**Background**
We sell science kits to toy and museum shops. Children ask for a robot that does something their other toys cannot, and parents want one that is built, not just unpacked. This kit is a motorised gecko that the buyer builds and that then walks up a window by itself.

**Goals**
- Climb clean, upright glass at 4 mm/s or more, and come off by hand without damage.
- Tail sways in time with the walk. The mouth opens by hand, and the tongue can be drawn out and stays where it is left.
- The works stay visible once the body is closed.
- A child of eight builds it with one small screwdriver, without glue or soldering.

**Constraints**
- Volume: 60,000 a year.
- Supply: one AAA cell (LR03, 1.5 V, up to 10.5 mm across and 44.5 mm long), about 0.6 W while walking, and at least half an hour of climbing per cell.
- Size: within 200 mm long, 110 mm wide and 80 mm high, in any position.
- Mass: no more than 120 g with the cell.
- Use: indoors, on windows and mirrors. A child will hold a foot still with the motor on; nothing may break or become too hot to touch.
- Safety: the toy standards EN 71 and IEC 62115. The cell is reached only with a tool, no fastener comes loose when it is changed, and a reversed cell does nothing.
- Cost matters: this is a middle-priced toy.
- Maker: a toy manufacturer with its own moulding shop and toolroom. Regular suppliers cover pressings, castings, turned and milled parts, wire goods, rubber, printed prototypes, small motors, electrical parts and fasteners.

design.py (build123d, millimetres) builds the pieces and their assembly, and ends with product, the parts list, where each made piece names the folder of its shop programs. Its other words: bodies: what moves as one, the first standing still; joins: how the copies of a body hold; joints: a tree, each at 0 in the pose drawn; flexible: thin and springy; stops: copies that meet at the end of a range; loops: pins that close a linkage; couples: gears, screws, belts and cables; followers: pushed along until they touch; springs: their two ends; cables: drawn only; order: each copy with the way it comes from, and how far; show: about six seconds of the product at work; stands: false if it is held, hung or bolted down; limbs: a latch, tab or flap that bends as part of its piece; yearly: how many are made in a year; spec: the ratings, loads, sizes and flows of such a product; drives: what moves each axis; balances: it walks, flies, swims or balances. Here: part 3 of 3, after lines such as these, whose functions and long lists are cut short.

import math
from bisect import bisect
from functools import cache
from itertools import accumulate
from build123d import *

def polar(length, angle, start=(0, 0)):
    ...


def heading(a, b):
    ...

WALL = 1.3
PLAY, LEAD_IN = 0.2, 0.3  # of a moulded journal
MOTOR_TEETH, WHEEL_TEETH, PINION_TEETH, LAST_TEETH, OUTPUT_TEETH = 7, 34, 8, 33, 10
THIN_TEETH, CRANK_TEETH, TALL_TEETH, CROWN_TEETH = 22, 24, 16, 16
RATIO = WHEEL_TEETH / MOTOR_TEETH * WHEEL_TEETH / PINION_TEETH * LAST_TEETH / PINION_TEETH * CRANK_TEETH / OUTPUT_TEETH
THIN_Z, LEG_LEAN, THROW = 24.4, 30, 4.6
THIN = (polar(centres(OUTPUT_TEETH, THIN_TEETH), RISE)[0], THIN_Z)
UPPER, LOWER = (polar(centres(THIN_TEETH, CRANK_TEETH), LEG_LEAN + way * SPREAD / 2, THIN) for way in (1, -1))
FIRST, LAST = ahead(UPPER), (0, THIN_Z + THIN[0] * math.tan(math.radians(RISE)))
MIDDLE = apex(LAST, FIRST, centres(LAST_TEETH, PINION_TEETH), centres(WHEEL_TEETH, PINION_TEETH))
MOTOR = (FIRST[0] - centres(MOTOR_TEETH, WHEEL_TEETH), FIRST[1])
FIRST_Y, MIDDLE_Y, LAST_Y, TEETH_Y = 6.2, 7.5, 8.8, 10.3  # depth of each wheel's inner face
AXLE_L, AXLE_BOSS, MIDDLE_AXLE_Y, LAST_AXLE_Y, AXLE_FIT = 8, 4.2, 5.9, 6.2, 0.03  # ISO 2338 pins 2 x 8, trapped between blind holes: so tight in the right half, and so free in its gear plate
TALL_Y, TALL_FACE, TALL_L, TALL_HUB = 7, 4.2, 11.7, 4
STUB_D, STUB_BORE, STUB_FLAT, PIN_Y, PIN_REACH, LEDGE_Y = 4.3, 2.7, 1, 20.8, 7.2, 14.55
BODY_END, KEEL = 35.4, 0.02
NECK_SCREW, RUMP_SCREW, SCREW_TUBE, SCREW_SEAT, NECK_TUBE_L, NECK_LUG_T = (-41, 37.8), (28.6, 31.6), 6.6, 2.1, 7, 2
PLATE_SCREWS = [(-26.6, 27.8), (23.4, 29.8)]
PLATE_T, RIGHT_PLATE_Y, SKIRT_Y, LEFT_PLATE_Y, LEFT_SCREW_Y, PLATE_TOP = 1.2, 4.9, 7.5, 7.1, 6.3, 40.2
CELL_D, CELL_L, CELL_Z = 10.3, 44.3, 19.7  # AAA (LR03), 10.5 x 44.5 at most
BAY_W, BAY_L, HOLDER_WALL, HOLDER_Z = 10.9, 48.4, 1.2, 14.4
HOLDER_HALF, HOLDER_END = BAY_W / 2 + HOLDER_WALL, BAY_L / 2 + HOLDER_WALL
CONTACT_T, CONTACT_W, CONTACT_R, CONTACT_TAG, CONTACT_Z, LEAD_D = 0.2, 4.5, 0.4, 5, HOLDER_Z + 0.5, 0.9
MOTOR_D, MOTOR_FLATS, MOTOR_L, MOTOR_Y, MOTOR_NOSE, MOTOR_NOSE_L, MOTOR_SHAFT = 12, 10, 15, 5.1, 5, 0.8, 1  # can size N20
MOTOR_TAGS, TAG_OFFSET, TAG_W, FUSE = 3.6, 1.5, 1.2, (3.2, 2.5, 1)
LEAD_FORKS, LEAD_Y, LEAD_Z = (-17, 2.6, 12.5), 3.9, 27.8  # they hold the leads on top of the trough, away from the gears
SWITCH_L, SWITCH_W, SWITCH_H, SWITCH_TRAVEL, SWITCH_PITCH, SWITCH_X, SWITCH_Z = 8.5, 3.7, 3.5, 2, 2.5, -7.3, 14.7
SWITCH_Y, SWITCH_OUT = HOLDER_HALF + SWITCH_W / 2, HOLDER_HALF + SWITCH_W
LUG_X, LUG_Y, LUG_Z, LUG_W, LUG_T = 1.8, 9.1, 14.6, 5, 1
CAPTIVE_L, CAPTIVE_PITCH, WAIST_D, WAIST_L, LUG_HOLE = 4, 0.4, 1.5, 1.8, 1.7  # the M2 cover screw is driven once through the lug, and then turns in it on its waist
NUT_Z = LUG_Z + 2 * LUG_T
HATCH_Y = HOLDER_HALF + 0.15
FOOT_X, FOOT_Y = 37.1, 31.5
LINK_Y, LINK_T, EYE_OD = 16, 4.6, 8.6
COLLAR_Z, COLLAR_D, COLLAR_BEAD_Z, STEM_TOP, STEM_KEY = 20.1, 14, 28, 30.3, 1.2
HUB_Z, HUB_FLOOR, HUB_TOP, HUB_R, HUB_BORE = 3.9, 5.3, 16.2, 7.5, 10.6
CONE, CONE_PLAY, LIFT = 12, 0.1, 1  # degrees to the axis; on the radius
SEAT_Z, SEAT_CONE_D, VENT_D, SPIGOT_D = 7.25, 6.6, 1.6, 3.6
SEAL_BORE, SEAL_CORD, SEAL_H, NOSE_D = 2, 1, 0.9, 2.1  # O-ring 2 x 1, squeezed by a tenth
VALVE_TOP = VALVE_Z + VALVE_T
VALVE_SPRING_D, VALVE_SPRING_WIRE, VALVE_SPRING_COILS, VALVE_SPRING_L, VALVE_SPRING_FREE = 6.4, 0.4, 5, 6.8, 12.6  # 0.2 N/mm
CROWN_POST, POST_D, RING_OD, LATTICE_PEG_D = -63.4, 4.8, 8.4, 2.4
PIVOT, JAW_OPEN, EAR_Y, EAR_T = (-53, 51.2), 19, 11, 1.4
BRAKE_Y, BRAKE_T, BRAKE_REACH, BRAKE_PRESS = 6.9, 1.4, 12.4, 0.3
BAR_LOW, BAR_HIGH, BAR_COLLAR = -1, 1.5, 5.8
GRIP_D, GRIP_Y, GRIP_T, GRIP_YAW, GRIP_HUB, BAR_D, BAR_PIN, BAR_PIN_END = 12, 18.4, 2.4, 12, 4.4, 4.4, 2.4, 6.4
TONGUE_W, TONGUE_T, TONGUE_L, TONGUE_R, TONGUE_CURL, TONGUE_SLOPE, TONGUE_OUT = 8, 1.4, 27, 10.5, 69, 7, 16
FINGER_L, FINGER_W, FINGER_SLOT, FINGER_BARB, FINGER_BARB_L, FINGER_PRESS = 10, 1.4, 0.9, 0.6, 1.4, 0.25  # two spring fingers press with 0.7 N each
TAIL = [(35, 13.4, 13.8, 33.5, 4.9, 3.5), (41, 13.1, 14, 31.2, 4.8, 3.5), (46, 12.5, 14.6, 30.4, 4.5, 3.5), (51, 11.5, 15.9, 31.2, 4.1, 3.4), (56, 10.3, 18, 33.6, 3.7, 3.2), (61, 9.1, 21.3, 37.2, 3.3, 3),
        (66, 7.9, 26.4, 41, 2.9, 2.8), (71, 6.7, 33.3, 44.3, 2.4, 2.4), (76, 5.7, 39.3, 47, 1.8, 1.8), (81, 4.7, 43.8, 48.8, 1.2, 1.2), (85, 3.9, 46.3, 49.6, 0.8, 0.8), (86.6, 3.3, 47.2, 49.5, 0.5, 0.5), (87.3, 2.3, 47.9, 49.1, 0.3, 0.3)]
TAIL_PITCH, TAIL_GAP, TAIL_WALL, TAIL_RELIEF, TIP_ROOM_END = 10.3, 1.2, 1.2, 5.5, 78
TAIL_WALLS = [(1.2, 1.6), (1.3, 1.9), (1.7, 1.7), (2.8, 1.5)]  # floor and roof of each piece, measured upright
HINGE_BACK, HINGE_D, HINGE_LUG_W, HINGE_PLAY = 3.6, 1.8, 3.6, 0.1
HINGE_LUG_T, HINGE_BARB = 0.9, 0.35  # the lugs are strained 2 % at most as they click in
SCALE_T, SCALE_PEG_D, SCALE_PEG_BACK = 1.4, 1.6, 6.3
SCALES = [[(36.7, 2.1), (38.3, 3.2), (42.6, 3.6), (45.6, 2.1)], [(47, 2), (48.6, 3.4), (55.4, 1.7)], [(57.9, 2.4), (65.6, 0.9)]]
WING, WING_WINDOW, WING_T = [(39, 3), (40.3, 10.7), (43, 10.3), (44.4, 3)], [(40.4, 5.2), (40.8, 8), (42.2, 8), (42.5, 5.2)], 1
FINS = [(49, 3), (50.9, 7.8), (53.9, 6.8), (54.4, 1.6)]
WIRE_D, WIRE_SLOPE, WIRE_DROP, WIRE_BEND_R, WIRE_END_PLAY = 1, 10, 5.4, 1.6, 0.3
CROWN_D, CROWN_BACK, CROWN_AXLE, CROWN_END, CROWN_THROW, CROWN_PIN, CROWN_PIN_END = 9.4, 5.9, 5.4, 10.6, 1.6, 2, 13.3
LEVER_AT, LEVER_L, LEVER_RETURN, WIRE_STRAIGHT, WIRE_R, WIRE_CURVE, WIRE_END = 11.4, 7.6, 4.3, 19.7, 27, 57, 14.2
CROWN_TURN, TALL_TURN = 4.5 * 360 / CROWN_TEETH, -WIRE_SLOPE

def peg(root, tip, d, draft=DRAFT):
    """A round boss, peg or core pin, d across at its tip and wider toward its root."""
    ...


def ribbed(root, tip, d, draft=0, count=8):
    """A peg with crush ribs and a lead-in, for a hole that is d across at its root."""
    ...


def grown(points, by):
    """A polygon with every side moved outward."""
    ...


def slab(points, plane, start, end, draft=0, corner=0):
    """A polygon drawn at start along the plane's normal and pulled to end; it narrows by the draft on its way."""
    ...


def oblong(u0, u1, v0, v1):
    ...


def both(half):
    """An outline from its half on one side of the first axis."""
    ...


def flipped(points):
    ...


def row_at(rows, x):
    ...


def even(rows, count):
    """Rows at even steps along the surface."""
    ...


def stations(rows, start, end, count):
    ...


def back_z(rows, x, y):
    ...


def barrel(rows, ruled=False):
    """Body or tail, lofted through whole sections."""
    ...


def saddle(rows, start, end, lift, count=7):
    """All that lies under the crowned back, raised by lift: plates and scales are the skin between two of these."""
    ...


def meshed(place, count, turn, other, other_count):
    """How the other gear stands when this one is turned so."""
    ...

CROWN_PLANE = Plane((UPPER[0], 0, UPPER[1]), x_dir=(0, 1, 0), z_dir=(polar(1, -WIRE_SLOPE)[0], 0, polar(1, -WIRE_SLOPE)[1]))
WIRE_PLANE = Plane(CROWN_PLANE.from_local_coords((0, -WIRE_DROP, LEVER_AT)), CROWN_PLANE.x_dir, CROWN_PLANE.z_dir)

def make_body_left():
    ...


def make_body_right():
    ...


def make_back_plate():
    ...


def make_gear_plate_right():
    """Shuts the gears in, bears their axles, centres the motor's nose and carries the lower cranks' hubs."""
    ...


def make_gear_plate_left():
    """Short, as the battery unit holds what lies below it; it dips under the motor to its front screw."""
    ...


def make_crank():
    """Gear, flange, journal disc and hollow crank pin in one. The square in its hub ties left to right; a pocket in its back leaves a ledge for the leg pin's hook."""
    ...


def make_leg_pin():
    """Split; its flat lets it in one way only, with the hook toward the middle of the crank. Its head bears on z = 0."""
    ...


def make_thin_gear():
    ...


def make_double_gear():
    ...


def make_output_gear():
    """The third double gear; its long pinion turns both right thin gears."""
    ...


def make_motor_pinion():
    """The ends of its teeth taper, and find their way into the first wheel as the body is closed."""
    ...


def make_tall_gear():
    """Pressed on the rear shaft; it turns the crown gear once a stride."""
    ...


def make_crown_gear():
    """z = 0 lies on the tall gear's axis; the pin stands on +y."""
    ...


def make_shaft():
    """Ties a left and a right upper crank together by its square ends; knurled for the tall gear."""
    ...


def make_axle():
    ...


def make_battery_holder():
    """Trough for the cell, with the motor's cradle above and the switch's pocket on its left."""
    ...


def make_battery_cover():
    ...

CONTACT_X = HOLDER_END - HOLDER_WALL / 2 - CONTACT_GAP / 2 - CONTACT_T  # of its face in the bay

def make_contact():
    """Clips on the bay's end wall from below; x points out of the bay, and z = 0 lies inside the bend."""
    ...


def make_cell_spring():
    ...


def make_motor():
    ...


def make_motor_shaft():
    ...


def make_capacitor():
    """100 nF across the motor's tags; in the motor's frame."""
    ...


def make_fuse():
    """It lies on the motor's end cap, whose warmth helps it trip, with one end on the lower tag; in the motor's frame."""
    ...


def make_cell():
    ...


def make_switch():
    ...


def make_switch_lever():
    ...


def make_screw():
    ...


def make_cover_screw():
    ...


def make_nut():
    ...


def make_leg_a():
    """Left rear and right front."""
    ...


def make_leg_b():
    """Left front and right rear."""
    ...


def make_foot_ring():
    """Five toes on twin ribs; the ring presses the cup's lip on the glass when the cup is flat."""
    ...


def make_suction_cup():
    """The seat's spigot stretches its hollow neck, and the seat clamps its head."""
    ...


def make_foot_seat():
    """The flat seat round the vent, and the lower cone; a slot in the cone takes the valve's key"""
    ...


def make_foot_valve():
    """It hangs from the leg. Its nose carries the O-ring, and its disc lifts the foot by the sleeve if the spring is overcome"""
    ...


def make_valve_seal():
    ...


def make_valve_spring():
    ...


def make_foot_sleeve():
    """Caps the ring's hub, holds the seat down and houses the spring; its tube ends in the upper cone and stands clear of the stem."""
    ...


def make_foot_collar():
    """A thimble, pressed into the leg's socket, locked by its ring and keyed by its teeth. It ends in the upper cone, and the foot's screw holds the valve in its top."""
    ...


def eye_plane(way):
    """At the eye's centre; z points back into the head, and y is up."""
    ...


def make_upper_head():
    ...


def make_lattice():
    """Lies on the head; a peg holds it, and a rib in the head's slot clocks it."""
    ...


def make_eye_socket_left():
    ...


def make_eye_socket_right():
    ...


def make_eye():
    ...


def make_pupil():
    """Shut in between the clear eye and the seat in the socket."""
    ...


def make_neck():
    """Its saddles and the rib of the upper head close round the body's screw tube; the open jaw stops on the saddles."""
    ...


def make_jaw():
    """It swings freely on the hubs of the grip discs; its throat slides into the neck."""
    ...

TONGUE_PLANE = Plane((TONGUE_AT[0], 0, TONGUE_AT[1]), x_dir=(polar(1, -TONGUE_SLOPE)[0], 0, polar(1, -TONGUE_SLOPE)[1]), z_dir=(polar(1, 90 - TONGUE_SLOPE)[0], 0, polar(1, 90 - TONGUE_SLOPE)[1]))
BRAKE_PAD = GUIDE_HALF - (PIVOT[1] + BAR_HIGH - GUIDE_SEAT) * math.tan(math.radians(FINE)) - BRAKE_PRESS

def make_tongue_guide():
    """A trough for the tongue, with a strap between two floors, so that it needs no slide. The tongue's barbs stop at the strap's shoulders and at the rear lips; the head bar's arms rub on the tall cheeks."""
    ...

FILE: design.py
def make_tongue():
    """The tip curls up from the origin, and a finger draws it out by that. Its edges have play; the barbs of its two spring fingers rub in the guide's trough."""
    centre, w = (0, TONGUE_R), TONGUE_W / 2
    on, barb, out = lambda r, share: polar(r, -90 - TONGUE_CURL * share, centre), TONGUE_L - FINGER_BARB_L, w + FINGER_BARB + FINGER_PRESS
    with BuildPart() as tongue:
        with BuildSketch(Plane.XZ):
            with BuildLine():
                ThreePointArc(*(on(TONGUE_R, s) for s in (1, 0.5, 0)))
                Polyline((0, 0), (TONGUE_L, 0), (TONGUE_L, TONGUE_T), (0, TONGUE_T))
                ThreePointArc(*(on(TONGUE_R - TONGUE_T, s) for s in (0, 0.5, 1)))
                Line(on(TONGUE_R - TONGUE_T, 1), on(TONGUE_R, 1))
            make_face()
        extrude(amount=w + 1, both=True)
        tip = on(TONGUE_R, 1)[0]
        with BuildSketch(Plane.XY.offset(-1)):
            Polygon(*both([(tip + 1.9, 0), (tip - 1, 2.6), (tip - 1, w + 0.4), (tip + 1, w + 0.4), (-3, w - 0.3), (0, w), (barb, w), (barb, out), (barb + 0.3, out), (TONGUE_L, w)])[::-1], align=None)
            with GridLocations(0, TONGUE_W - 2 * FINGER_W - FINGER_SLOT, 1, 2):
                with Locations((TONGUE_L, 0)):
                    SlotOverall(2 * FINGER_L, FINGER_SLOT, mode=Mode.SUBTRACT)
        extrude(amount=TONGUE_R, mode=Mode.INTERSECT)
    return tongue.part


def make_head_bar():
    """Its ring is pressed on the post in the upper head; its ends carry the grip discs, and its two spring arms brake the jaw. The origin lies on the discs' axis."""
    reach, tip = CROWN_POST - PIVOT[0], -BRAKE_REACH
    arm = [(0, BRAKE_Y), (0, BRAKE_Y + BRAKE_T), (tip - 0.8, BRAKE_Y + BRAKE_T), (tip - 0.8, BRAKE_Y), (tip - 0.4, BRAKE_PAD), (tip + 0.4, BRAKE_PAD), (tip + 1.4, BRAKE_Y)]
    with BuildPart() as bar:
        with BuildSketch(Plane.XY.offset(BAR_LOW)):
            with Locations((reach, 0)):
                Circle(RING_OD / 2)
                Rectangle(-reach, 6, align=(Align.MIN, Align.CENTER))
                Circle(POST_D / 2, mode=Mode.SUBTRACT)
            Polygon(*arm, align=None)
            Polygon(*flipped(arm)[::-1], align=None)
        extrude(amount=BAR_HIGH - BAR_LOW)
        Cylinder(BAR_D / 2, 2 * (EAR_Y - 0.1), rotation=(90, 0, 0))
        add([peg((0, way * (EAR_Y - 1.3), 0), (0, way * (EAR_Y - 0.1), 0), BAR_COLLAR, 0) for way in (1, -1)])  # the jaw's ears bear on them
        add([peg((0, way * EAR_Y, 0), (0, way * (BAR_PIN_END - 0.3), 0), BAR_PIN, 0) - plug_flat() for way in (1, -1)], mode=Mode.SUBTRACT)
    return bar.part


def plug_flat():
    """The flat on a grip disc's plug sets its spokes."""
    return slab(oblong(-2, 2, BAR_PIN / 2 - 0.4, 2), Plane.XZ, -12, 12)


def grip_disc(mirrored):
    """The left one; the origin lies on the middle of the head bar. Its face follows the cheek."""
    out = polar(1, -90 + GRIP_YAW)
    face = Plane((0, -GRIP_Y, 0), x_dir=(-out[1], out[0], 0), z_dir=(*out, 0))
    with BuildPart() as disc:
        add(peg((0, -12, 0), (0, -22, 0), GRIP_D, 0))
        split(bisect_by=face, keep=Keep.BOTTOM)
        chamfer(disc.faces().filter_by(face)[0].edges(), 0.4)
        split(bisect_by=face.offset(-GRIP_T), keep=Keep.TOP)
        with BuildSketch(face):
            Circle(GRIP_D / 2 - 1.1)
            with PolarLocations(GRIP_D / 4, 3, 100):
                Rectangle(GRIP_D / 2, 1.5, mode=Mode.SUBTRACT)
            fillet(vertices().filter_by(lambda v: math.hypot(v.X, v.Y) < 2), 2.6)
        extrude(amount=0.7, dir=(0, 1, 0), both=True, mode=Mode.SUBTRACT)
        add(peg((0, 0.1 - EAR_Y, 0), (0, GRIP_T / 2 - GRIP_Y, 0), GRIP_HUB, 0))
        chamfer(disc.edges().group_by(Axis.Y)[-1], 0.2)
        add(ribbed((0, -EAR_Y, 0), (0, -BAR_PIN_END, 0), BAR_PIN) - plug_flat())
        if mirrored:
            mirror(about=Plane.XZ, mode=Mode.REPLACE)
    return disc.part


def make_grip_disc_left():
    return grip_disc(False)


def make_grip_disc_right():
    return grip_disc(True)


# ---------------------------------------------------------------- tail; drawn straight, three segments and the tip

def tail_span(k):
    start = BODY_END + TAIL_GAP + k * TAIL_PITCH
    return start, start + TAIL_PITCH - TAIL_GAP if k < 3 else TAIL[-1][0]


def room_row(k, x):
    """The section of the straight room inside piece k."""
    start, end = tail_span(k)
    end, (floor, roof), rows = end - TAIL_WALL if k < 3 else TIP_ROOM_END, TAIL_WALLS[k], []
    for place, more in ((start, 0), (end, 0.3 if k < 3 else -0.1)):
        _, half, belly, top, drop, corner = row_at(TAIL, place)
        rows.append((place, half - TAIL_WALL, belly + floor + min(more, 0) * 7, top - roof - more, 0.9 * drop, corner * (0.8 if more >= 0 else 0.4)))
    return [a + (b - a) * (x - start) / (end - start) for a, b in zip(*rows)]


def relief(x):
    """A segment's rear face falls back to both sides, so that the next one can swing."""
    return slab(both([(x, 0), (x - 15 * math.tan(math.radians(TAIL_RELIEF)), 15), (x + 2, 15)]), Plane.XY, 5, 55)


def tail_room(k, grow=0):
    start, end = tail_span(k)
    rows = [room_row(k, start - 0.5), room_row(k, end - TAIL_WALL if k < 3 else TIP_ROOM_END)]
    room = barrel([(x + grow, half + grow, belly - grow, top + grow, drop, corner) for x, half, belly, top, drop, corner in rows], ruled=True)
    return room - relief(end - TAIL_WALL + grow - 0.02) if k < 3 else room


def hinge_lugs(k, root):
    """The two tongues that reach from root into piece k, along its floor and its roof; their tips are bevelled to clear the wire."""
    tip, lugs = tail_span(k)[0] + HINGE_BACK + HINGE_D / 2 + 0.2, []
    for column, way, gap in ((2, 1, 0.25), (3, -1, 0.38)):
        a, b = (room_row(k, x)[column] for x in (root, tip))
        slope = (b - a) / (tip - root)
        near = gap + 0.3 * abs(slope)
        far = near + HINGE_LUG_T * math.hypot(1, slope)
        lugs.append([(root, a + way * near), (tip, b + way * near), (tip, b + way * (far - 0.45)), (tip - 0.7, b - 0.7 * slope + way * far), (root, a + way * far)])
    return lugs


def tail_pull(k):
    """The slope of piece k, in degrees; its room's core leaves along it, and its holes stand square to it."""
    a, b = (room_row(k, x) for x in (tail_span(k)[0], tail_span(k)[0] + 1))
    return math.degrees(math.atan((b[2] + b[3] - a[2] - a[3]) / 2))


def tail_plane(k, x, z):
    along = polar(1, tail_pull(k))
    return Plane((x, 0, z), x_dir=(along[0], 0, along[1]), z_dir=(-along[1], 0, along[0]))


def stud(k, way, d, start, end):
    """On the hinge's axis, square to the floor (-1) or the roof (1) of piece k; start and end count outward from the room."""
    x = tail_span(k)[0] + HINGE_BACK
    at = tail_plane(k, x, room_row(k, x)[2 + (way > 0)])
    return peg(at.origin + at.z_dir * way * start, at.origin + at.z_dir * way * end, d, 0)


def hinge(k, root):
    """Tapered lugs with the studs that click into piece k. A stud's crest lies parallel to the wall; a ramp of 30 degrees leads it in, and a pad at its heel takes up the play."""
    x, r, lugs, foot = tail_span(k)[0] + HINGE_BACK, HINGE_D / 2, [], polar(2, -30, (0, HINGE_BARB))
    taper = slab(both([(root - 1, HINGE_LUG_W / 2), (x - HINGE_BACK, HINGE_LUG_W / 2), (x + HINGE_D, r + 0.1)]), Plane.XY, 5, 55)
    for lug, way, column in zip(hinge_lugs(k, root), (-1, 1), (2, 3)):
        wall = lambda u: room_row(k, u)[column]
        crest = slab([(u, way * v) for u, v in ((-2, 2), (-2, HINGE_BARB), (0, HINGE_BARB), foot, (foot[0], 2))], Plane.XZ, -HINGE_D, HINGE_D)
        heel = [(u, wall(u) - way * depth) for u, depth in ((x - 1.6, HINGE_PLAY + 0.02), (x, HINGE_PLAY + 0.02), (x, 0.8), (x - 1.6, 0.8))]
        barb = stud(k, way, HINGE_D, -0.8, 1) - Pos(x, 0, wall(x)) * Rot(0, -heading((0, wall(x)), (1, wall(x + 1))), 0) * crest
        lugs.append((slab(lug, Plane.XZ, -HINGE_LUG_W, HINGE_LUG_W) & taper) + slab(heel, Plane.XZ, -0.5, 0.5) + barb)
    return lugs


def hinge_holes(k):
    return [stud(k, way, HINGE_D + PLAY, -0.5, 3) for way in (-1, 1)]


def wire_z(x):
    """The height of the wire's bend at x, when it points straight up."""
    start = WIRE_PLANE.from_local_coords((0, 0, WIRE_STRAIGHT))
    centre = polar(WIRE_R, 90 - WIRE_SLOPE, (start.X, start.Z))
    end = polar(WIRE_R, WIRE_CURVE - WIRE_SLOPE - 90, centre)
    return centre[1] - math.sqrt(WIRE_R ** 2 - (x - centre[0]) ** 2) if x < end[0] else end[1] + (x - end[0]) * math.tan(math.radians(WIRE_CURVE - WIRE_SLOPE))


def wire_slot(k):
    x, slope, next_slope = tail_span(k)[1] - TAIL_WALL / 2, *(math.tan(math.radians(tail_pull(n))) for n in (k, k + 1))
    low, high = (room_row(k + 1, x)[column] + way * (0.7 + 0.3 * abs(next_slope) + HINGE_LUG_T * math.hypot(1, next_slope)) for column, way in ((2, 1), (3, -1)))
    low, high, half = max(low, wire_z(x) - 3), min(high, wire_z(x) + 3), WIRE_D / 2 + PLAY
    return slab([(x - 1, low - slope), (x + 0.8, low + 0.8 * slope), (x + 0.8, high + 0.8 * slope), (x - 1, high - slope)], Plane.XZ, -half, half)


def scale_plane(k):
    """On the back of segment k, over the scale's peg."""
    x = tail_span(k)[0] + SCALE_PEG_BACK
    return tail_plane(k, x, back_z(TAIL, x, 0))


def scale_peg(k, high):
    """Root and tip of the peg under a scale."""
    at = scale_plane(k)
    return at.origin + at.z_dir * high, at.origin - at.z_dir * 2

def scale_slab(k, points, corner=0):
    """An outline, seen from above, laid on the segment's slope."""
    at = scale_plane(k)
    return slab([((x - at.origin.X) / at.x_dir.X, y) for x, y in points], at, -8, 8, corner=corner)


def segment(k):
    start, end = tail_span(k)
    with BuildPart() as part:
        add(barrel(stations(TAIL, start, end + 0.5, 6)))
        add(relief(end), mode=Mode.SUBTRACT)
        add(hinge(k + 1, end - TAIL_WALL / 2))
        add([tail_room(k), wire_slot(k), *hinge_holes(k), peg(*scale_peg(k, 2), SCALE_PEG_D, 0)], mode=Mode.SUBTRACT)
    return part.part


def make_tail_root():
    """Trapped behind the body's end wall, through which its lugs reach"""
    back = BODY_END - WALL - 0.15
    lower, upper = hinge_lugs(0, back - 1)
    with BuildPart() as root:
        add(slab(both([(back - 1.9, 0), (back - 1.85, 3), (back - 0.05, 3), (back, 0)]), Plane.XY, lower[0][1], upper[0][1]))
        add(hinge(0, back - 1))
        z = WIRE_PLANE.origin.Z - (back - 1 - WIRE_PLANE.origin.X) * math.tan(math.radians(WIRE_SLOPE))
        add(slab(oblong(back - 3, back + 1, z - 1.1, z + 1.1), Plane.XZ, -0.8, 4), mode=Mode.SUBTRACT)
    return root.part


def make_tail_segment_1():
    return segment(0)


def make_tail_segment_2():
    return segment(1)


def make_tail_segment_3():
    return segment(2)


def make_tail_tip():
    start = tail_span(3)[0]
    with BuildPart() as tip:
        add(barrel(even([row_at(TAIL, start)] + [r for r in TAIL if r[0] > start], 20)))
        add(tip_room(), mode=Mode.SUBTRACT)
        add(hinge_holes(3), mode=Mode.SUBTRACT)
    return tip.part


def tip_room():
    """Two ribs in its far end take the end of the wire between them."""
    near, start, end, ribs = WIRE_D / 2 + 0.2, TIP_ROOM_END - 5.4, TIP_ROOM_END + 1, []
    for way in (1, -1):
        ribs.append(slab([(start, way * (near + 0.3)), (start + 0.6, way * near), (end, way * (near - 0.05)), (end, way * (near + 1.2)), (start, way * (near + 1))], Plane.XY, 20, 55))
    return tail_room(3).cut(*ribs)


def tail_saddle(k, lift):
    start, end = tail_span(k)
    return saddle(TAIL, start - 1.5, end + 1.5, lift * math.hypot(1, back_z(TAIL, start + 5, 0) - back_z(TAIL, start + 4, 0)))


def tail_scale(k):
    with BuildPart() as part:
        add(scale_slab(k, both(SCALES[k]), 0.6) & tail_saddle(k, SCALE_T + (0.7 if k == 0 else 0)))
        if k == 1:
            add(scale_slab(k, both(FINS), 0.5) & tail_saddle(k, WING_T + 0.1))
        if k == 0:  # it bridges the wings and holds them down
            add(scale_slab(k, grown(both(WING), 0.1)) & tail_saddle(k, WING_T + 0.08), mode=Mode.SUBTRACT)
        add(tail_saddle(k, 0.08), mode=Mode.SUBTRACT)
        add(ribbed(*scale_peg(k, SCALE_T - (0 if k == 0 else 0.5)), SCALE_PEG_D))
    return part.part


def make_tail_scale_1():
    return tail_scale(0)


def make_tail_scale_2():
    return tail_scale(1)


def make_tail_scale_3():
    return tail_scale(2)


def make_tail_wings():
    with BuildPart() as wings:
        add(scale_slab(0, both(WING), 0.7) & tail_saddle(0, WING_T + 0.05))
        add(tail_saddle(0, 0.05), mode=Mode.SUBTRACT)
        add([scale_slab(0, window) for window in (WING_WINDOW, flipped(WING_WINDOW))], mode=Mode.SUBTRACT)
        add(peg(*scale_peg(0, 3), SCALE_PEG_D + PLAY, 0), mode=Mode.SUBTRACT)
    return wings.part


# The wire from the hairpin's free end on: feed, turn about the wire, bend, radius
LEVER_LEAN = math.degrees(math.asin(WIRE_BEND_R / WIRE_DROP))  # the hairpin's slot then passes the crown gear's axis
WIRE_BENDS = [(LEVER_RETURN, 0, 180, WIRE_BEND_R), (LEVER_L - WIRE_BEND_R, 90, 90, WIRE_BEND_R), (WIRE_STRAIGHT - WIRE_BEND_R, -LEVER_LEAN, WIRE_CURVE, WIRE_R), (WIRE_END, 0, 0, 0)]
WIRE_HEADING, WIRE_TOWARD = Vector(polar(1, 90 + LEVER_LEAN)), Vector(polar(1, 180 + LEVER_LEAN))
WIRE_START = WIRE_HEADING * (LEVER_L - LEVER_RETURN) - WIRE_TOWARD * 2 * WIRE_BEND_R


def make_tail_wire():
    """It rocks about z; the bend in the tail points to +y."""
    at, way, toward, path = WIRE_START, WIRE_HEADING, WIRE_TOWARD, []
    for feed, turn, bend, r in WIRE_BENDS:
        path.append(Edge.make_line(at, at + way * feed))
        at, toward = at + way * feed, toward.rotate(Axis((0, 0, 0), way), turn)
        if bend:
            centre, about = at + toward * r, Axis((0, 0, 0), way.cross(toward))
            path.append(Edge.make_three_point_arc(*(centre - toward.rotate(about, bend * s) * r for s in (0, 0.5, 1))))
            at, way, toward = path[-1] @ 1, way.rotate(about, bend), toward.rotate(about, bend)
    with BuildPart() as wire:
        with BuildSketch(Plane(WIRE_START, z_dir=WIRE_HEADING)):
            Circle(WIRE_D / 2)
        sweep(path=Wire(path))
    return wire.part


# ---------------------------------------------------------------- where the pieces lie

CORNERS = {"left rear": (-1, 1), "left front": (-1, -1), "right rear": (1, 1), "right front": (1, -1)}  # side along y, end along x
ACROSS = [0, -1, 0]  # a crank that turns about this walks forward


def mounted(place, way, depth, turn=0):
    """On an axis across the body, with z outward on that side."""
    spoke = polar(1, turn)
    return Plane((place[0], way * depth, place[1]), x_dir=(spoke[0], 0, spoke[1]), z_dir=(0, way, 0)).location


def at_end(place, end):
    return end * place[0], place[1]


def crank_turn(end, way=1):
    """Front and rear are half a turn apart, and so are left and right: a front foot holds with the rear foot across from it."""
    return 90 - 90 * end * way


def foot_x(way, end):
    """Where a foot stands; the left cranks, half a turn round, hold theirs two throws nearer to the middle."""
    return end * (FOOT_X + (way - 1) * THROW)


def thin_turn(end):
    return meshed(at_end(UPPER, end), CRANK_TEETH, crank_turn(end), at_end(THIN, end), THIN_TEETH)


LAST_TURN = meshed(THIN, THIN_TEETH, thin_turn(1), LAST, OUTPUT_TEETH)
MIDDLE_TURN = meshed(LAST, LAST_TEETH, LAST_TURN, MIDDLE, PINION_TEETH)
FIRST_TURN = meshed(MIDDLE, WHEEL_TEETH, MIDDLE_TURN, FIRST, PINION_TEETH)
MOTOR_TURN = meshed(FIRST, WHEEL_TEETH, FIRST_TURN, MOTOR, MOTOR_TEETH)
CRANK_AT = [mounted(at_end(place, end), way, TEETH_Y, crank_turn(end, way)) for way, end in CORNERS.values() for place in (UPPER, LOWER)]
FOOT_AT = [Location((foot_x(way, end), way * FOOT_Y, 0), (0, 0, 90 + 90 * way)) for way, end in CORNERS.values()]
MOTOR_AT = mounted(MOTOR, 1, MOTOR_Y)
SWITCH_AT = Location((SWITCH_X, -SWITCH_Y, SWITCH_Z + SWITCH_H), (180, 0, 0))
CROWN_PIN_AT = polar(CROWN_THROW, 90 - CROWN_TURN, (0, WIRE_DROP))
WIRE_TURN = heading((0, 0), CROWN_PIN_AT) + math.degrees(math.asin(WIRE_BEND_R / math.hypot(*CROWN_PIN_AT))) - 90 - LEVER_LEAN
WIRE_AT = WIRE_PLANE.location * Rot(0, 0, WIRE_TURN)
SLOTS = [Pos(x, 0, wire_z(x)) for x in (*(tail_span(k)[1] - TAIL_WALL / 2 for k in range(3)), TIP_ROOM_END - 3.8)]  # where the wire passes each piece of the straight tail
ROCKED = [(WIRE_AT * WIRE_PLANE.location.inverse() * slot).position for slot in SLOTS]
HINGES = list(accumulate(ROCKED[:3], lambda at, wire: polar(TAIL_PITCH, heading(at, tuple(wire)), at), initial=(tail_span(0)[0] + HINGE_BACK, 0)))
TAIL_AT = [Location((*at, 0), (0, 0, heading(at, tuple(wire)))) * Pos(-tail_span(k)[0] - HINGE_BACK, 0, 0) for k, (at, wire) in enumerate(zip(HINGES, ROCKED))]
HEAD_AXIS = Pos(PIVOT[0], 0, PIVOT[1])

if __name__ == "__main__":
    crank, leg_pin, thin_gear, double_gear, shaft, screw = make_crank(), make_leg_pin(), make_thin_gear(), make_double_gear(), make_shaft(), make_screw()
    leg_a, leg_b, ring, cup, valve, sleeve, collar = make_leg_a(), make_leg_b(), make_foot_ring(), make_suction_cup(), make_foot_valve(), make_foot_sleeve(), make_foot_collar()
    seat, seal, valve_spring = make_foot_seat(), make_valve_seal(), make_valve_spring()
    axle, contact, eye, pupil = make_axle(), make_contact(), make_eye(), make_pupil()
    assembly = Compound(children=[
        Location() * make_body_right(),  # Body right-1
        Location() * make_body_left(),  # Body left-1
        Location() * make_back_plate(),  # Back plate-1
        Location() * make_gear_plate_right(),  # Gear plate right-1
        Location() * make_gear_plate_left(),  # Gear plate left-1
        *[mounted(place, -way, -depth) * screw for way, depth in ((1, RIGHT_PLATE_Y), (-1, LEFT_SCREW_Y)) for place in PLATE_SCREWS],  # Plate screw
        *[mounted(place, 1, SCREW_SEAT) * screw for place in (NECK_SCREW, RUMP_SCREW)],  # Body screw
        *[place * crank for place in CRANK_AT],  # Crank
        *[place * Pos(THROW, 0, PIN_Y - TEETH_Y) * leg_pin for place in CRANK_AT],  # Leg pin
        *[mounted(at_end(THIN, end), way, TEETH_Y, thin_turn(end)) * thin_gear for way, end in CORNERS.values()],  # Thin gear
        mounted(FIRST, 1, FIRST_Y, FIRST_TURN) * double_gear,  # Double gear-1
        mounted(MIDDLE, 1, MIDDLE_Y, MIDDLE_TURN) * double_gear,  # Double gear-2
        mounted(LAST, 1, LAST_Y, LAST_TURN) * make_output_gear(),  # Output gear-1
        *[mounted(place, 1, depth) * axle for place, depth in ((MIDDLE, MIDDLE_AXLE_Y), (LAST, LAST_AXLE_Y))],  # Axle
        *[mounted(place, 1, 0) * shaft for place in (UPPER, FIRST)],  # Shaft
        mounted(UPPER, 1, -TALL_Y, TALL_TURN) * make_tall_gear(),  # Tall gear-1
        CROWN_PLANE.location * Rot(0, 0, -CROWN_TURN) * make_crown_gear(),  # Crown gear-1
        WIRE_AT * make_tail_wire(),  # Tail wire-1
        Location() * make_battery_holder(),  # Battery holder-1
        *[Rot(0, 0, turn) * Pos(HOLDER_END - HOLDER_WALL / 2, 0, CONTACT_Z) * contact for turn in (0, 180)],  # Contact
        Location((-CONTACT_X, 0, CELL_Z), (0, 90, 0)) * make_cell_spring(),  # Cell spring-1
        Location((CONTACT_X - CELL_L, 0, CELL_Z), (0, 90, 0)) * make_cell(),  # Cell-1
        SWITCH_AT * make_switch(),  # Switch-1
        SWITCH_AT * make_switch_lever(),  # Switch lever-1
        MOTOR_AT * make_motor(),  # Motor-1
        MOTOR_AT * make_motor_shaft(),  # Motor shaft-1
        MOTOR_AT * make_capacitor(),  # Capacitor-1
        MOTOR_AT * make_fuse(),  # Fuse-1
        mounted(MOTOR, 1, FIRST_Y - 0.2, MOTOR_TURN) * make_motor_pinion(),  # Motor pinion-1
        Location() * make_battery_cover(),  # Battery cover-1
        Location((LUG_X, -LUG_Y, LUG_Z), (180, 0, 0)) * make_cover_screw(),  # Cover screw-1
        Location((LUG_X, -LUG_Y, NUT_Z), (0, 0, 30)) * make_nut(),  # Nut-1
        *[FOOT_AT[k] * leg_a for k in (0, 3)],  # Leg A
        *[FOOT_AT[k] * leg_b for k in (1, 2)],  # Leg B
        *[place * ring for place in FOOT_AT],  # Foot ring
        *[place * cup for place in FOOT_AT],  # Suction cup
        *[place * seat for place in FOOT_AT],  # Foot seat
        *[place * valve for place in FOOT_AT],  # Foot valve
        *[place * Pos(0, 0, SEAT_Z + SEAL_H / 2) * seal for place in FOOT_AT],  # Valve seal
        *[place * Pos(0, 0, VALVE_TOP) * valve_spring for place in FOOT_AT],  # Valve spring
        *[place * sleeve for place in FOOT_AT],  # Foot sleeve
        *[place * collar for place in FOOT_AT],  # Foot collar
        *[place * Pos(0, 0, STEM_TOP + PLATE_T) * screw for place in FOOT_AT],  # Foot screw
        Location() * make_upper_head(),  # Upper head-1
        Location() * make_lattice(),  # Skull lattice-1
        Location() * make_eye_socket_left(),  # Eye socket left-1
        Location() * make_eye_socket_right(),  # Eye socket right-1
        *[eye_plane(way).location * eye for way in (-1, 1)],  # Eye
        *[eye_plane(way).location * pupil for way in (-1, 1)],  # Pupil
        Location() * make_neck(),  # Neck-1
        Location() * make_jaw(),  # Jaw-1
        Location() * make_tongue_guide(),  # Tongue guide-1
        TONGUE_PLANE.location * make_tongue(),  # Tongue-1
        HEAD_AXIS * make_head_bar(),  # Head bar-1
        HEAD_AXIS * make_grip_disc_left(),  # Grip disc left-1
        HEAD_AXIS * make_grip_disc_right(),  # Grip disc right-1
        Location() * make_tail_root(),  # Tail root-1
        TAIL_AT[0] * make_tail_segment_1(),  # First tail segment-1
        TAIL_AT[1] * make_tail_segment_2(),  # Second tail segment-1
        TAIL_AT[2] * make_tail_segment_3(),  # Third tail segment-1
        TAIL_AT[3] * make_tail_tip(),  # Tail tip-1
        TAIL_AT[0] * make_tail_wings(),  # Tail wings-1
        TAIL_AT[0] * make_tail_scale_1(),  # First tail scale-1
        TAIL_AT[1] * make_tail_scale_2(),  # Second tail scale-1
        TAIL_AT[2] * make_tail_scale_3(),  # Third tail scale-1
    ])


# ---------------------------------------------------------------- product

BLUE, LIME, PINK = "translucent #0870cc plastic", "#c8de0c plastic", "#e6188c plastic"
LEGS = ["Leg A-1", "Leg B-1", "Leg B-2", "Leg A-2"]
TAIL_PIECES = ["Tail root-1", "First tail segment-1", "Second tail segment-1", "Third tail segment-1", "Tail tip-1"]
TAIL_SCALES = ["First tail scale-1", "Second tail scale-1", "Third tail scale-1"]
MOTOR_NAME, SWITCH_NAME = "DC motor N20, 1.5 V, 7,500 rpm, 1.2 A at stall, knurled shaft", "slide switch SPDT 1.5 A at 6 V, 8.5 x 3.7, 2 mm travel"
MOTOR_IDLE, MOTOR_RATED, MOTOR_STALL, EFFICIENCY = 7500, 0.0005, 0.0018, 0.55  # rpm; N m
MOTOR_OHMS, FEED_OHMS = 1.25, 0.3  # cell and fuse
MOTOR_PEAK = MOTOR_STALL * MOTOR_OHMS / (MOTOR_OHMS + FEED_OHMS)
MOTOR_RPM = MOTOR_IDLE * (1 - MOTOR_RATED / MOTOR_PEAK)


def made(finish, material="ABS", **names):
    return {name: {"folder": folder, "material": material, "finish": finish} for folder, name in names.items()}


def across(name, on, place, y=0, **more):
    return {"name": name, "type": "hinge", "on": on, "moves": name, "at": [place[0], y, place[1]], "axis": ACROSS, **more}


def geared(follows, drive, follower, driver, its_teeth, driver_teeth):
    return {"follows": follows, "drive": drive, "ratio": -driver_teeth / its_teeth, "between": [follower, driver]}


def put(copies, way=None, travel=0, **more):
    return {"put": [copies] if isinstance(copies, str) else copies, **({"from": list(way), "travel": travel} if way else {}), **more}


def pin_place(place, way, end):
    return end * (place[0] + way * THROW), place[1]


def steps(first, last):
    """Half strides: as a pair of feet starts to swing, its valves lift, and their springs shut them again."""
    return [{"move": {"stride": 180 * k + turn, **{f"{corner} foot": -lift * (k % 2 == (way * end < 0)) for corner, (way, end) in CORNERS.items()}}, "seconds": seconds, "steady": True}
            for k in range(2 * first, 2 * last) for turn, lift, seconds in ((30, LIFT, 0.2), (60, 0, 0.2), (180, 0, 0.8))]


def lead(finish, *points):
    """Points with the way that the lead runs there."""
    return {"d": LEAD_D, "finish": finish, "through": [["body", list(at), list(way)] for at, way in points]}


bodies = {"body": ["Body right-1"], "stride": ["Crank-1", "Crank-5", "Leg pin-1", "Leg pin-5", "Shaft-1", "Tall gear-1"], "front cranks": ["Crank-3", "Crank-7", "Leg pin-3", "Leg pin-7", "Shaft-2"],
          "motor": ["Motor shaft-1", "Motor pinion-1"], "first gear": ["Double gear-1"], "middle gear": ["Double gear-2"], "last gear": ["Output gear-1"], "crown gear": ["Crown gear-1"], "tail wire": ["Tail wire-1"],
          "tail 1": [TAIL_PIECES[1], TAIL_SCALES[0], "Tail wings-1"], "tail 2": [TAIL_PIECES[2], TAIL_SCALES[1]], "tail 3": [TAIL_PIECES[3], TAIL_SCALES[2]], "tail 4": [TAIL_PIECES[4]],
          "jaw": ["Jaw-1", "Tongue guide-1"], "tongue": ["Tongue-1"], "switch": ["Switch lever-1"]}
joints = [across("stride", "body", UPPER), across("front cranks", "body", FIRST), across("motor", "body", MOTOR, MOTOR_Y), across("first gear", "body", FIRST, FIRST_Y), across("middle gear", "body", MIDDLE, MIDDLE_Y),
          across("last gear", "body", LAST, LAST_Y)]
couples = [geared("right rear thin gear", "stride", "Thin gear-3", "Crank-5", THIN_TEETH, CRANK_TEETH), geared("last gear", "right rear thin gear", "Output gear-1", "Thin gear-3", OUTPUT_TEETH, THIN_TEETH),
           geared("middle gear", "last gear", "Double gear-2", "Output gear-1", PINION_TEETH, LAST_TEETH), geared("first gear", "middle gear", "Double gear-1", "Double gear-2", PINION_TEETH, WHEEL_TEETH),
           geared("motor", "first gear", "Motor pinion-1", "Double gear-1", MOTOR_TEETH, WHEEL_TEETH), geared("right front thin gear", "last gear", "Thin gear-4", "Output gear-1", THIN_TEETH, OUTPUT_TEETH),
           geared("front cranks", "right front thin gear", "Crank-7", "Thin gear-4", CRANK_TEETH, THIN_TEETH), geared("left rear thin gear", "stride", "Thin gear-1", "Crank-1", THIN_TEETH, CRANK_TEETH),
           geared("left front thin gear", "front cranks", "Thin gear-2", "Crank-3", THIN_TEETH, CRANK_TEETH), geared("crown gear", "stride", "Crown gear-1", "Tall gear-1", CROWN_TEETH, TALL_TEETH)]
joins = [["Back plate-1", "Body left-1", "press"], ["Back plate-1", "Body right-1", "press"], ["Body left-1", "Body right-1", "press"], ["Battery holder-1", "Body left-1", "press"],
         ["Motor-1", "Battery holder-1", "press"], ["Switch-1", "Battery holder-1", "press"], ["Capacitor-1", "Motor-1", "solder"], ["Fuse-1", "Motor-1", "solder"], ["Cell spring-1", "Contact-2", "solder"],
         ["Motor pinion-1", "Motor shaft-1", "press"], ["Tall gear-1", "Shaft-1", "press"], *[[f"Axle-{n}", "Body right-1", "press"] for n in (1, 2)],
         *[[f"Contact-{n}", "Battery holder-1", "clamp"] for n in (1, 2)], *[[f"Crank-{n}", f"Shaft-{shaft}", "press"] for n, shaft in ((1, 1), (5, 1), (3, 2), (7, 2))],
         *[[f"Leg pin-{n}", f"Crank-{n}", "snap"] for n in range(1, 9)], ["Upper head-1", "Neck-1", "press"], ["Skull lattice-1", "Upper head-1", "press"], ["Head bar-1", "Upper head-1", "press"],
         ["Tongue guide-1", "Jaw-1", "press"], *[[a, b, "press"] for a, b in zip(TAIL_SCALES, TAIL_PIECES[1:])], *[[a, b, "snap"] for a, b in zip(TAIL_PIECES[1:], TAIL_PIECES)]]
for n, hand in ((1, "left"), (2, "right")):
    joins += [[f"Eye-{n}", f"Eye socket {hand}-1", "press"], [f"Eye socket {hand}-1", "Upper head-1", "press"], [f"Grip disc {hand}-1", "Head bar-1", "press"]]
loops, springs, feet = [], [], []
stops = [{"joint": "jaw", "at": JAW_OPEN, "between": ["Jaw-1", "Neck-1"]}, *[{"joint": "tongue", "at": at, "between": ["Tongue-1", "Tongue guide-1"]} for at in (0, TONGUE_OUT)]]
for n, (corner, (way, end)) in enumerate(CORNERS.items(), 1):
    thin, lower, limb, foot = (f"{corner} {what}" for what in ("thin gear", "lower crank", "leg", "foot"))
    bodies |= {thin: [f"Thin gear-{n}"], lower: [f"Crank-{2 * n}", f"Leg pin-{2 * n}"], limb: [LEGS[n - 1], f"Foot collar-{n}", f"Foot valve-{n}", f"Valve seal-{n}", f"Foot screw-{n}"],
               foot: [f"Foot ring-{n}", f"Suction cup-{n}", f"Foot seat-{n}", f"Foot sleeve-{n}"]}
    joints += [across(thin, "body", at_end(THIN, end), way * TEETH_Y), across(lower, "body", at_end(LOWER, end), way * TEETH_Y),
               across(limb, "stride" if end > 0 else "front cranks", pin_place(UPPER, way, end), way * LINK_Y),
               {"name": foot, "type": "slide", "on": limb, "moves": foot, "at": [foot_x(way, end), way * FOOT_Y, HUB_TOP], "axis": [0, 0, 1], "range": [-LIFT, 0]}]
    couples.append(geared(lower, thin, f"Crank-{2 * n}", f"Thin gear-{n}", CRANK_TEETH, THIN_TEETH))
    loops.append({"between": [limb, lower], "at": [pin_place(LOWER, way, end)[0], way * LINK_Y, LOWER[1]], "axis": ACROSS})
    stops += [{"joint": foot, "at": -LIFT, "between": [f"Foot sleeve-{n}", f"Foot valve-{n}"]}, {"joint": foot, "at": 0, "between": [f"Foot seat-{n}", f"Valve seal-{n}"]}]
    springs.append({"copy": f"Valve spring-{n}", "from": [limb, [foot_x(way, end), way * FOOT_Y, VALVE_TOP]], "to": [foot, [foot_x(way, end), way * FOOT_Y, VALVE_TOP + VALVE_SPRING_L]]})
    joins += [[f"Foot collar-{n}", LEGS[n - 1], "press"], [f"Foot sleeve-{n}", f"Foot ring-{n}", "press"], [f"Foot seat-{n}", f"Foot ring-{n}", "press"], [f"Suction cup-{n}", f"Foot ring-{n}", "snap"],
              [f"Valve seal-{n}", f"Foot valve-{n}", "press"]]
    feet += [{"group": f"{corner} valve", "steps": [put(f"Foot valve-{n}"), put(f"Valve seal-{n}", (0, 0, -1), 5)]},
             {"group": foot, "steps": [put(f"Foot ring-{n}"), put(f"Suction cup-{n}", (0, 0, -1), 12), put(f"Foot seat-{n}", (0, 0, 1), 15), put(f"@{corner} valve", (0, 0, 1), 12), put(f"Valve spring-{n}", (0, 0, 1), 24),
                                       put(f"Foot sleeve-{n}", (0, 0, 1), 26), put(f"Foot collar-{n}", (0, 0, 1), 12), put(f"Foot screw-{n}", (0, 0, 1), 14), put(LEGS[n - 1], (0, 0, 1), 18)]},
             put(f"@{foot}", (0, way, 0), 15), put([f"Leg pin-{2 * n - 1}", f"Leg pin-{2 * n}"], (0, way, 0), 12)]
joints += [{"name": "crown gear", "type": "hinge", "on": "body", "moves": "crown gear", "at": list(CROWN_PLANE.from_local_coords((0, 0, CROWN_BACK))), "axis": list(CROWN_PLANE.z_dir)},
           {"name": "tail wire", "type": "hinge", "on": "body", "moves": "tail wire", "at": list(WIRE_PLANE.from_local_coords((0, 0, WIRE_STRAIGHT / 2))), "axis": list(WIRE_PLANE.z_dir)},
           *[{"name": f"tail {k + 1}", "type": "hinge", "on": f"tail {k}" if k else "body", "moves": f"tail {k + 1}", "at": [*at, room_row(k, tail_span(k)[0])[3]], "axis": [0, 0, 1]} for k, at in enumerate(HINGES)],
           across("jaw", "body", PIVOT, range=[0, JAW_OPEN], holds_by=["Head bar-1", "Tongue guide-1"]),
           {"name": "tongue", "type": "slide", "on": "jaw", "moves": "tongue", "at": list(TONGUE_PLANE.origin), "axis": list(-TONGUE_PLANE.x_dir), "range": [0, TONGUE_OUT], "after": {"jaw": JAW_OPEN},
            "holds_by": ["Tongue-1", "Tongue guide-1"]},
           {"name": "switch", "type": "slide", "on": "body", "moves": "switch", "at": [SWITCH_X, -SWITCH_Y, SWITCH_Z], "axis": [1, 0, 0], "range": [0, SWITCH_TRAVEL], "holds_by": ["Switch-1", "Switch lever-1"]}]
loops.append({"between": ["tail wire", "crown gear"], "type": "slot", "at": list(WIRE_PLANE.from_local_coords((*CROWN_PIN_AT, 0))), "axis": list(WIRE_PLANE.z_dir),
              "along": list(WIRE_PLANE.from_local_coords(polar(1, 90 + LEVER_LEAN + WIRE_TURN)) - WIRE_PLANE.origin)})
for k, (place, slot, wire) in enumerate(zip(TAIL_AT, SLOTS, ROCKED), 1):
    along = (wire - (place * slot).position).normalized()
    loops.append({"between": [f"tail {k}", "tail wire"], "type": "slot", "at": list(wire), "axis": list(along.cross(place.y_axis.direction)), "along": list(along)})

LEFT, RIGHT, ABOVE, BELOW = (0, -1, 0), (0, 1, 0), (0, 0, 1), (0, 0, -1)
TAG_X, TAG_Y, TERMINAL_Z = MOTOR[0] - TAG_OFFSET, MOTOR_Y - MOTOR_L - 1, SWITCH_Z + SWITCH_H + 2.2
FUSE_END = TAG_X - (TAG_W + LEAD_D) / 2 - FUSE[0], MOTOR_Y - MOTOR_L - FUSE[2] / 2, MOTOR[1] - MOTOR_TAGS
BRAKES = {"left brake arm": -1, "right brake arm": 1}
FORKS = [((x, -LEAD_Y, LEAD_Z), (-1, 0, 0)) for x in LEAD_FORKS]
CONTACT_END = HOLDER_END + CONTACT_T + LEAD_D / 2, 0, CONTACT_Z + CONTACT_TAG

product = {
    "name": "Wall-climbing gecko robot",
    "yearly": 60000,
    "pieces": {
        **made(BLUE, body_right="Body right", body_left="Body left", neck="Neck", jaw="Jaw", foot_seat="Foot seat", foot_sleeve="Foot sleeve",
               foot_collar="Foot collar", tail_root="Tail root", tail_segment_1="First tail segment", tail_segment_2="Second tail segment", tail_segment_3="Third tail segment", tail_tip="Tail tip"),
        **made("translucent #0c9440 plastic", lattice="Skull lattice"),
        **made(LIME, back_plate="Back plate", gear_plate_right="Gear plate right", gear_plate_left="Gear plate left", leg_a="Leg A", leg_b="Leg B", foot_ring="Foot ring", upper_head="Upper head",
               eye_socket_left="Eye socket left", eye_socket_right="Eye socket right", head_bar="Head bar", tail_wings="Tail wings", tail_scale_1="First tail scale", tail_scale_2="Second tail scale",
               tail_scale_3="Third tail scale"),
        **made(PINK, grip_disc_left="Grip disc left", grip_disc_right="Grip disc right", battery_cover="Battery cover", battery_holder="Battery holder", tongue_guide="Tongue guide"),
        "Tongue": {"folder": "tongue", "material": "ABS", "finish": PINK, "flexible": True},
        **made(PINK, "acetal (POM)", crank="Crank", leg_pin="Leg pin", double_gear="Double gear", output_gear="Output gear", tall_gear="Tall gear", crown_gear="Crown gear", motor_pinion="Motor pinion"),
        **made("#0870cc plastic", "acetal (POM)", foot_valve="Foot valve"),
        **made("#28203c plastic", "acetal (POM)", thin_gear="Thin gear"),
        **made(LIME, "silicone", suction_cup="Suction cup"),
        **made("clear", "PC", eye="Eye"),
        **made("black plastic", pupil="Pupil"),
        **made("nickel", "bolt steel 23MnB4", shaft="Shaft"),
        **made("stainless steel", "stainless steel 304", tail_wire="Tail wire", valve_spring="Valve spring"),
        **made("nickel", "spring steel", cell_spring="Cell spring"),
        "Contact": {"folder": "contact", "material": "phosphor bronze", "finish": "nickel", "flexible": True},
        **{name: {"bought": "TAPPING 2.2x6.5"} for name in ("Plate screw", "Body screw", "Foot screw")},
        "Cover screw": {"bought": "captive pan head screw M2 x 4, waisted", "finish": "zinc steel", "material": "steel", "grams": 0.2,
                        "threads": [{"male": True, "d": 2, "pitch": CAPTIVE_PITCH, "from": [0, 0, -WAIST_L], "to": [0, 0, -CAPTIVE_L]}]},
        "Axle": {"bought": "ISO2338 2x8"},
        "Valve seal": {"bought": "ORING 2x1", "material": "silicone"},  # Shore A 40
        "Nut": {"bought": "ISO4032 M2"},
        "Cell": {"bought": "CELL AAA", "grams": 11.5},
        "Motor": {"bought": MOTOR_NAME, "finish": "zinc steel", "material": "steel", "grams": 5},
        "Motor shaft": {"bought": MOTOR_NAME, "finish": "steel", "material": "steel", "grams": 0.04},
        "Capacitor": {"bought": "ceramic capacitor 100 nF 50 V", "finish": "#d9a030 plastic", "material": "copper", "grams": 0.1},  # a ceramic body on copper leads
        "Fuse": {"bought": "PTC resettable fuse 6 V, 0.5 A hold, 0.15 ohm, 3.2 x 2.5", "finish": "#c8a040 plastic", "material": "copper", "grams": 0.03},  # polymer between plated foils
        "Switch": {"bought": SWITCH_NAME, "finish": "zinc steel", "material": "steel", "grams": 0.24},
        "Switch lever": {"bought": SWITCH_NAME, "finish": "black plastic", "material": "PA6", "grams": 0.04},
    },
    "bodies": bodies,
    "joins": joins,
    "joints": joints,
    "stops": stops,
    "springs": springs,
    "limbs": [{"name": name, "of": "Head bar-1", "box": [[-BRAKE_REACH - 1, low, -2], [-BAR_D / 2 - 0.1, high, 2]], "at": [PIVOT[0] - BAR_D / 2 - 0.1, way * (BRAKE_Y + BRAKE_T / 2), PIVOT[1]], "axis": [0, 0, -way], "range": [0, 2.5]}
              for name, way in BRAKES.items() for low, high in [sorted((way * (BRAKE_PAD - 0.5), way * (BRAKE_Y + BRAKE_T + 0.5)))]],
    "followers": [{"joint": name, "between": [name, "Tongue guide-1"], "toward": -1} for name in BRAKES],
    "loops": loops,
    "couples": couples,
    "drives": [{"joint": "stride", "by": ["Motor-1", "Motor shaft-1"], "rated": round(MOTOR_RATED * RATIO * EFFICIENCY, 3), "peak": round(MOTOR_PEAK * RATIO * EFFICIENCY, 3), "speed": round(6 * MOTOR_RPM / RATIO)}],
    "balances": True,
    "stands": False,  # at work it hangs on upright glass, here z = 0, with no floor under it; set on a table it also stands

    # One rail: the AAA cell, 1.5 V, 0.4 A running and 1 A at stall. Rear (plus) contact, red lead, the switch's rear terminal; its middle terminal, yellow lead, the fuse on the motor's lower tag;
    # The battery unit is soldered before it goes in: all leads lie inward of the left gear plate or in its notch for the motor, and none crosses a joint.
    "cables": [
        lead("red plastic", (CONTACT_END, (0, 0, 1)), ((26.4, -2.1, 25), (-0.15, -0.35, 0.92)), ((22.2, -3.3, 28.3), (-1, -0.1, 0)), FORKS[2], FORKS[1], ((-2.6, -7, 24.4), (-0.45, -0.5, -0.75)),
             ((SWITCH_X + SWITCH_PITCH + 0.75, -SWITCH_Y, TERMINAL_Z), (-0.2, -0.1, -1))),
        lead("yellow plastic", ((SWITCH_X, 0.65 - SWITCH_Y, TERMINAL_Z), (-1, 0.1, 0.1)), ((-11.8, -6.9, 23.4), (-0.35, 0.35, 0.85)), FORKS[0], ((-22.8, -3.1, 28.6), (-1, 0, 0.35)), ((-26.9, -6.4, 31.5), (-0.1, -1, 0.3)),
             (FUSE_END, (0.1, -1, 0))),
        lead("black plastic", ((TAG_X - TAG_W / 2, TAG_Y, MOTOR[1] + MOTOR_TAGS + 0.3), (-1, 0, -0.2)), ((-27, -10.4, 37.2), (-0.6, 0.5, -0.6)), ((-28.4, -5.6, 33), (0, 0.75, -0.65)), ((-28, -1.5, 27), (0.1, 0.3, -1)),
             ((-CONTACT_END[0], 0, CONTACT_END[2]), (0.1, 0, -1))),
    ],
    # The cranks of each half are laid in a jig that holds their pins level, the left ones half a turn from the right, until the halves are closed and the shafts' squares have entered
    "order": [
        put("Body right-1"), put(["Axle-1", "Axle-2"], LEFT, 16),
        put([f"Crank-{n}" for n in range(5, 9)], LEFT, 25),
        put(["Thin gear-3", "Thin gear-4"], LEFT, 16),
        put("Output gear-1", LEFT, 16), put("Double gear-2", LEFT, 16), put("Double gear-1", LEFT, 16),
        put("Gear plate right-1", LEFT, 18), put(["Plate screw-1", "Plate screw-2"], LEFT, 15),
        put("Tail root-1", LEFT, 8), put("Tail wire-1", LEFT, 12), put("Crown gear-1", path=[list(CROWN_PLANE.z_dir * -2.8), [0, -12, 0]]),
        put(["Shaft-1", "Shaft-2"], LEFT, 20), put("Tall gear-1", LEFT, 22),
        {"group": "battery unit", "steps": [put("Battery holder-1"), put(["Contact-1", "Contact-2"], BELOW, 10), put("Cell spring-1", BELOW, 10), put(["Switch-1", "Switch lever-1"], LEFT, 8), put(["Motor-1", "Motor shaft-1"], LEFT, 12),
                                            put("Motor pinion-1", RIGHT, 5), put("Capacitor-1", LEFT, 5), put("Fuse-1", LEFT, 5)]},
        {"group": "left half", "steps": [put("Body left-1"), put("Nut-1", RIGHT, 14), put([f"Crank-{n}" for n in range(1, 5)], RIGHT, 25), put(["Thin gear-1", "Thin gear-2"], RIGHT, 16),
                                         put("Gear plate left-1", RIGHT, 15), put(["Plate screw-3", "Plate screw-4"], RIGHT, 15), put("@battery unit", RIGHT, 20)]},
        put("@left half", LEFT, 25), put("Body screw-2", RIGHT, 22),
        put("Cell-1", BELOW, 14), put("Battery cover-1", path=[[0, -2.4, -0.8], [0, 0, -8]], turn={"at": [0, HATCH_Y, LUG_Z], "axis": [1, 0, 0], "angle": 25}), put("Cover screw-1", BELOW, 8, lead=CAPTIVE_PITCH, at=[LUG_X, -LUG_Y, LUG_Z]),
        put("Back plate-1", ABOVE, 12),
        *[{"group": f"{hand} eye", "steps": [put(f"Eye-{n}"), put(f"Pupil-{n}", eye_plane(way).z_dir, 10), put(f"Eye socket {hand}-1", eye_plane(way).z_dir, 10)]} for n, hand, way in ((1, "left", -1), (2, "right", 1))],
        {"group": "mouth", "steps": [put("Jaw-1"), put("Tongue guide-1", ABOVE, 12), put("Tongue-1", -TONGUE_PLANE.x_dir, 30)]},
        {"group": "head", "steps": [put("Upper head-1"), put("@left eye", ABOVE, 15), put("@right eye", ABOVE, 15), put("Skull lattice-1", ABOVE, 28), put("Head bar-1", BELOW, 15), put("@mouth", BELOW, 20),
                                    put("Grip disc left-1", LEFT, 12), put("Grip disc right-1", RIGHT, 12)]},
        put("@head", ABOVE, 25), put("Body screw-1", RIGHT, 22), put("Neck-1", BELOW, 30),
        *[put(name, (TAIL_AT[k] * scale_plane(k).location).x_axis.direction, 12, along="Tail wire-1") for k, name in enumerate(TAIL_PIECES[1:])],
        put("Tail wings-1", ABOVE, 8), *[put(name, (TAIL_AT[k] * scale_plane(k).location).z_axis.direction, 8) for k, name in enumerate(TAIL_SCALES)],
        *feet,
    ],
    "show": [{"move": {"switch": SWITCH_TRAVEL}, "seconds": 0.3}, *steps(0, 1), {"move": {"jaw": JAW_OPEN}, "seconds": 0.5}, {"move": {"tongue": TONGUE_OUT}, "seconds": 0.5}, *steps(1, 2)],
    "spec": {"size": [178, 95, 68.5], "grams": 100, "volts": 1.5, "watts": 0.6},
}
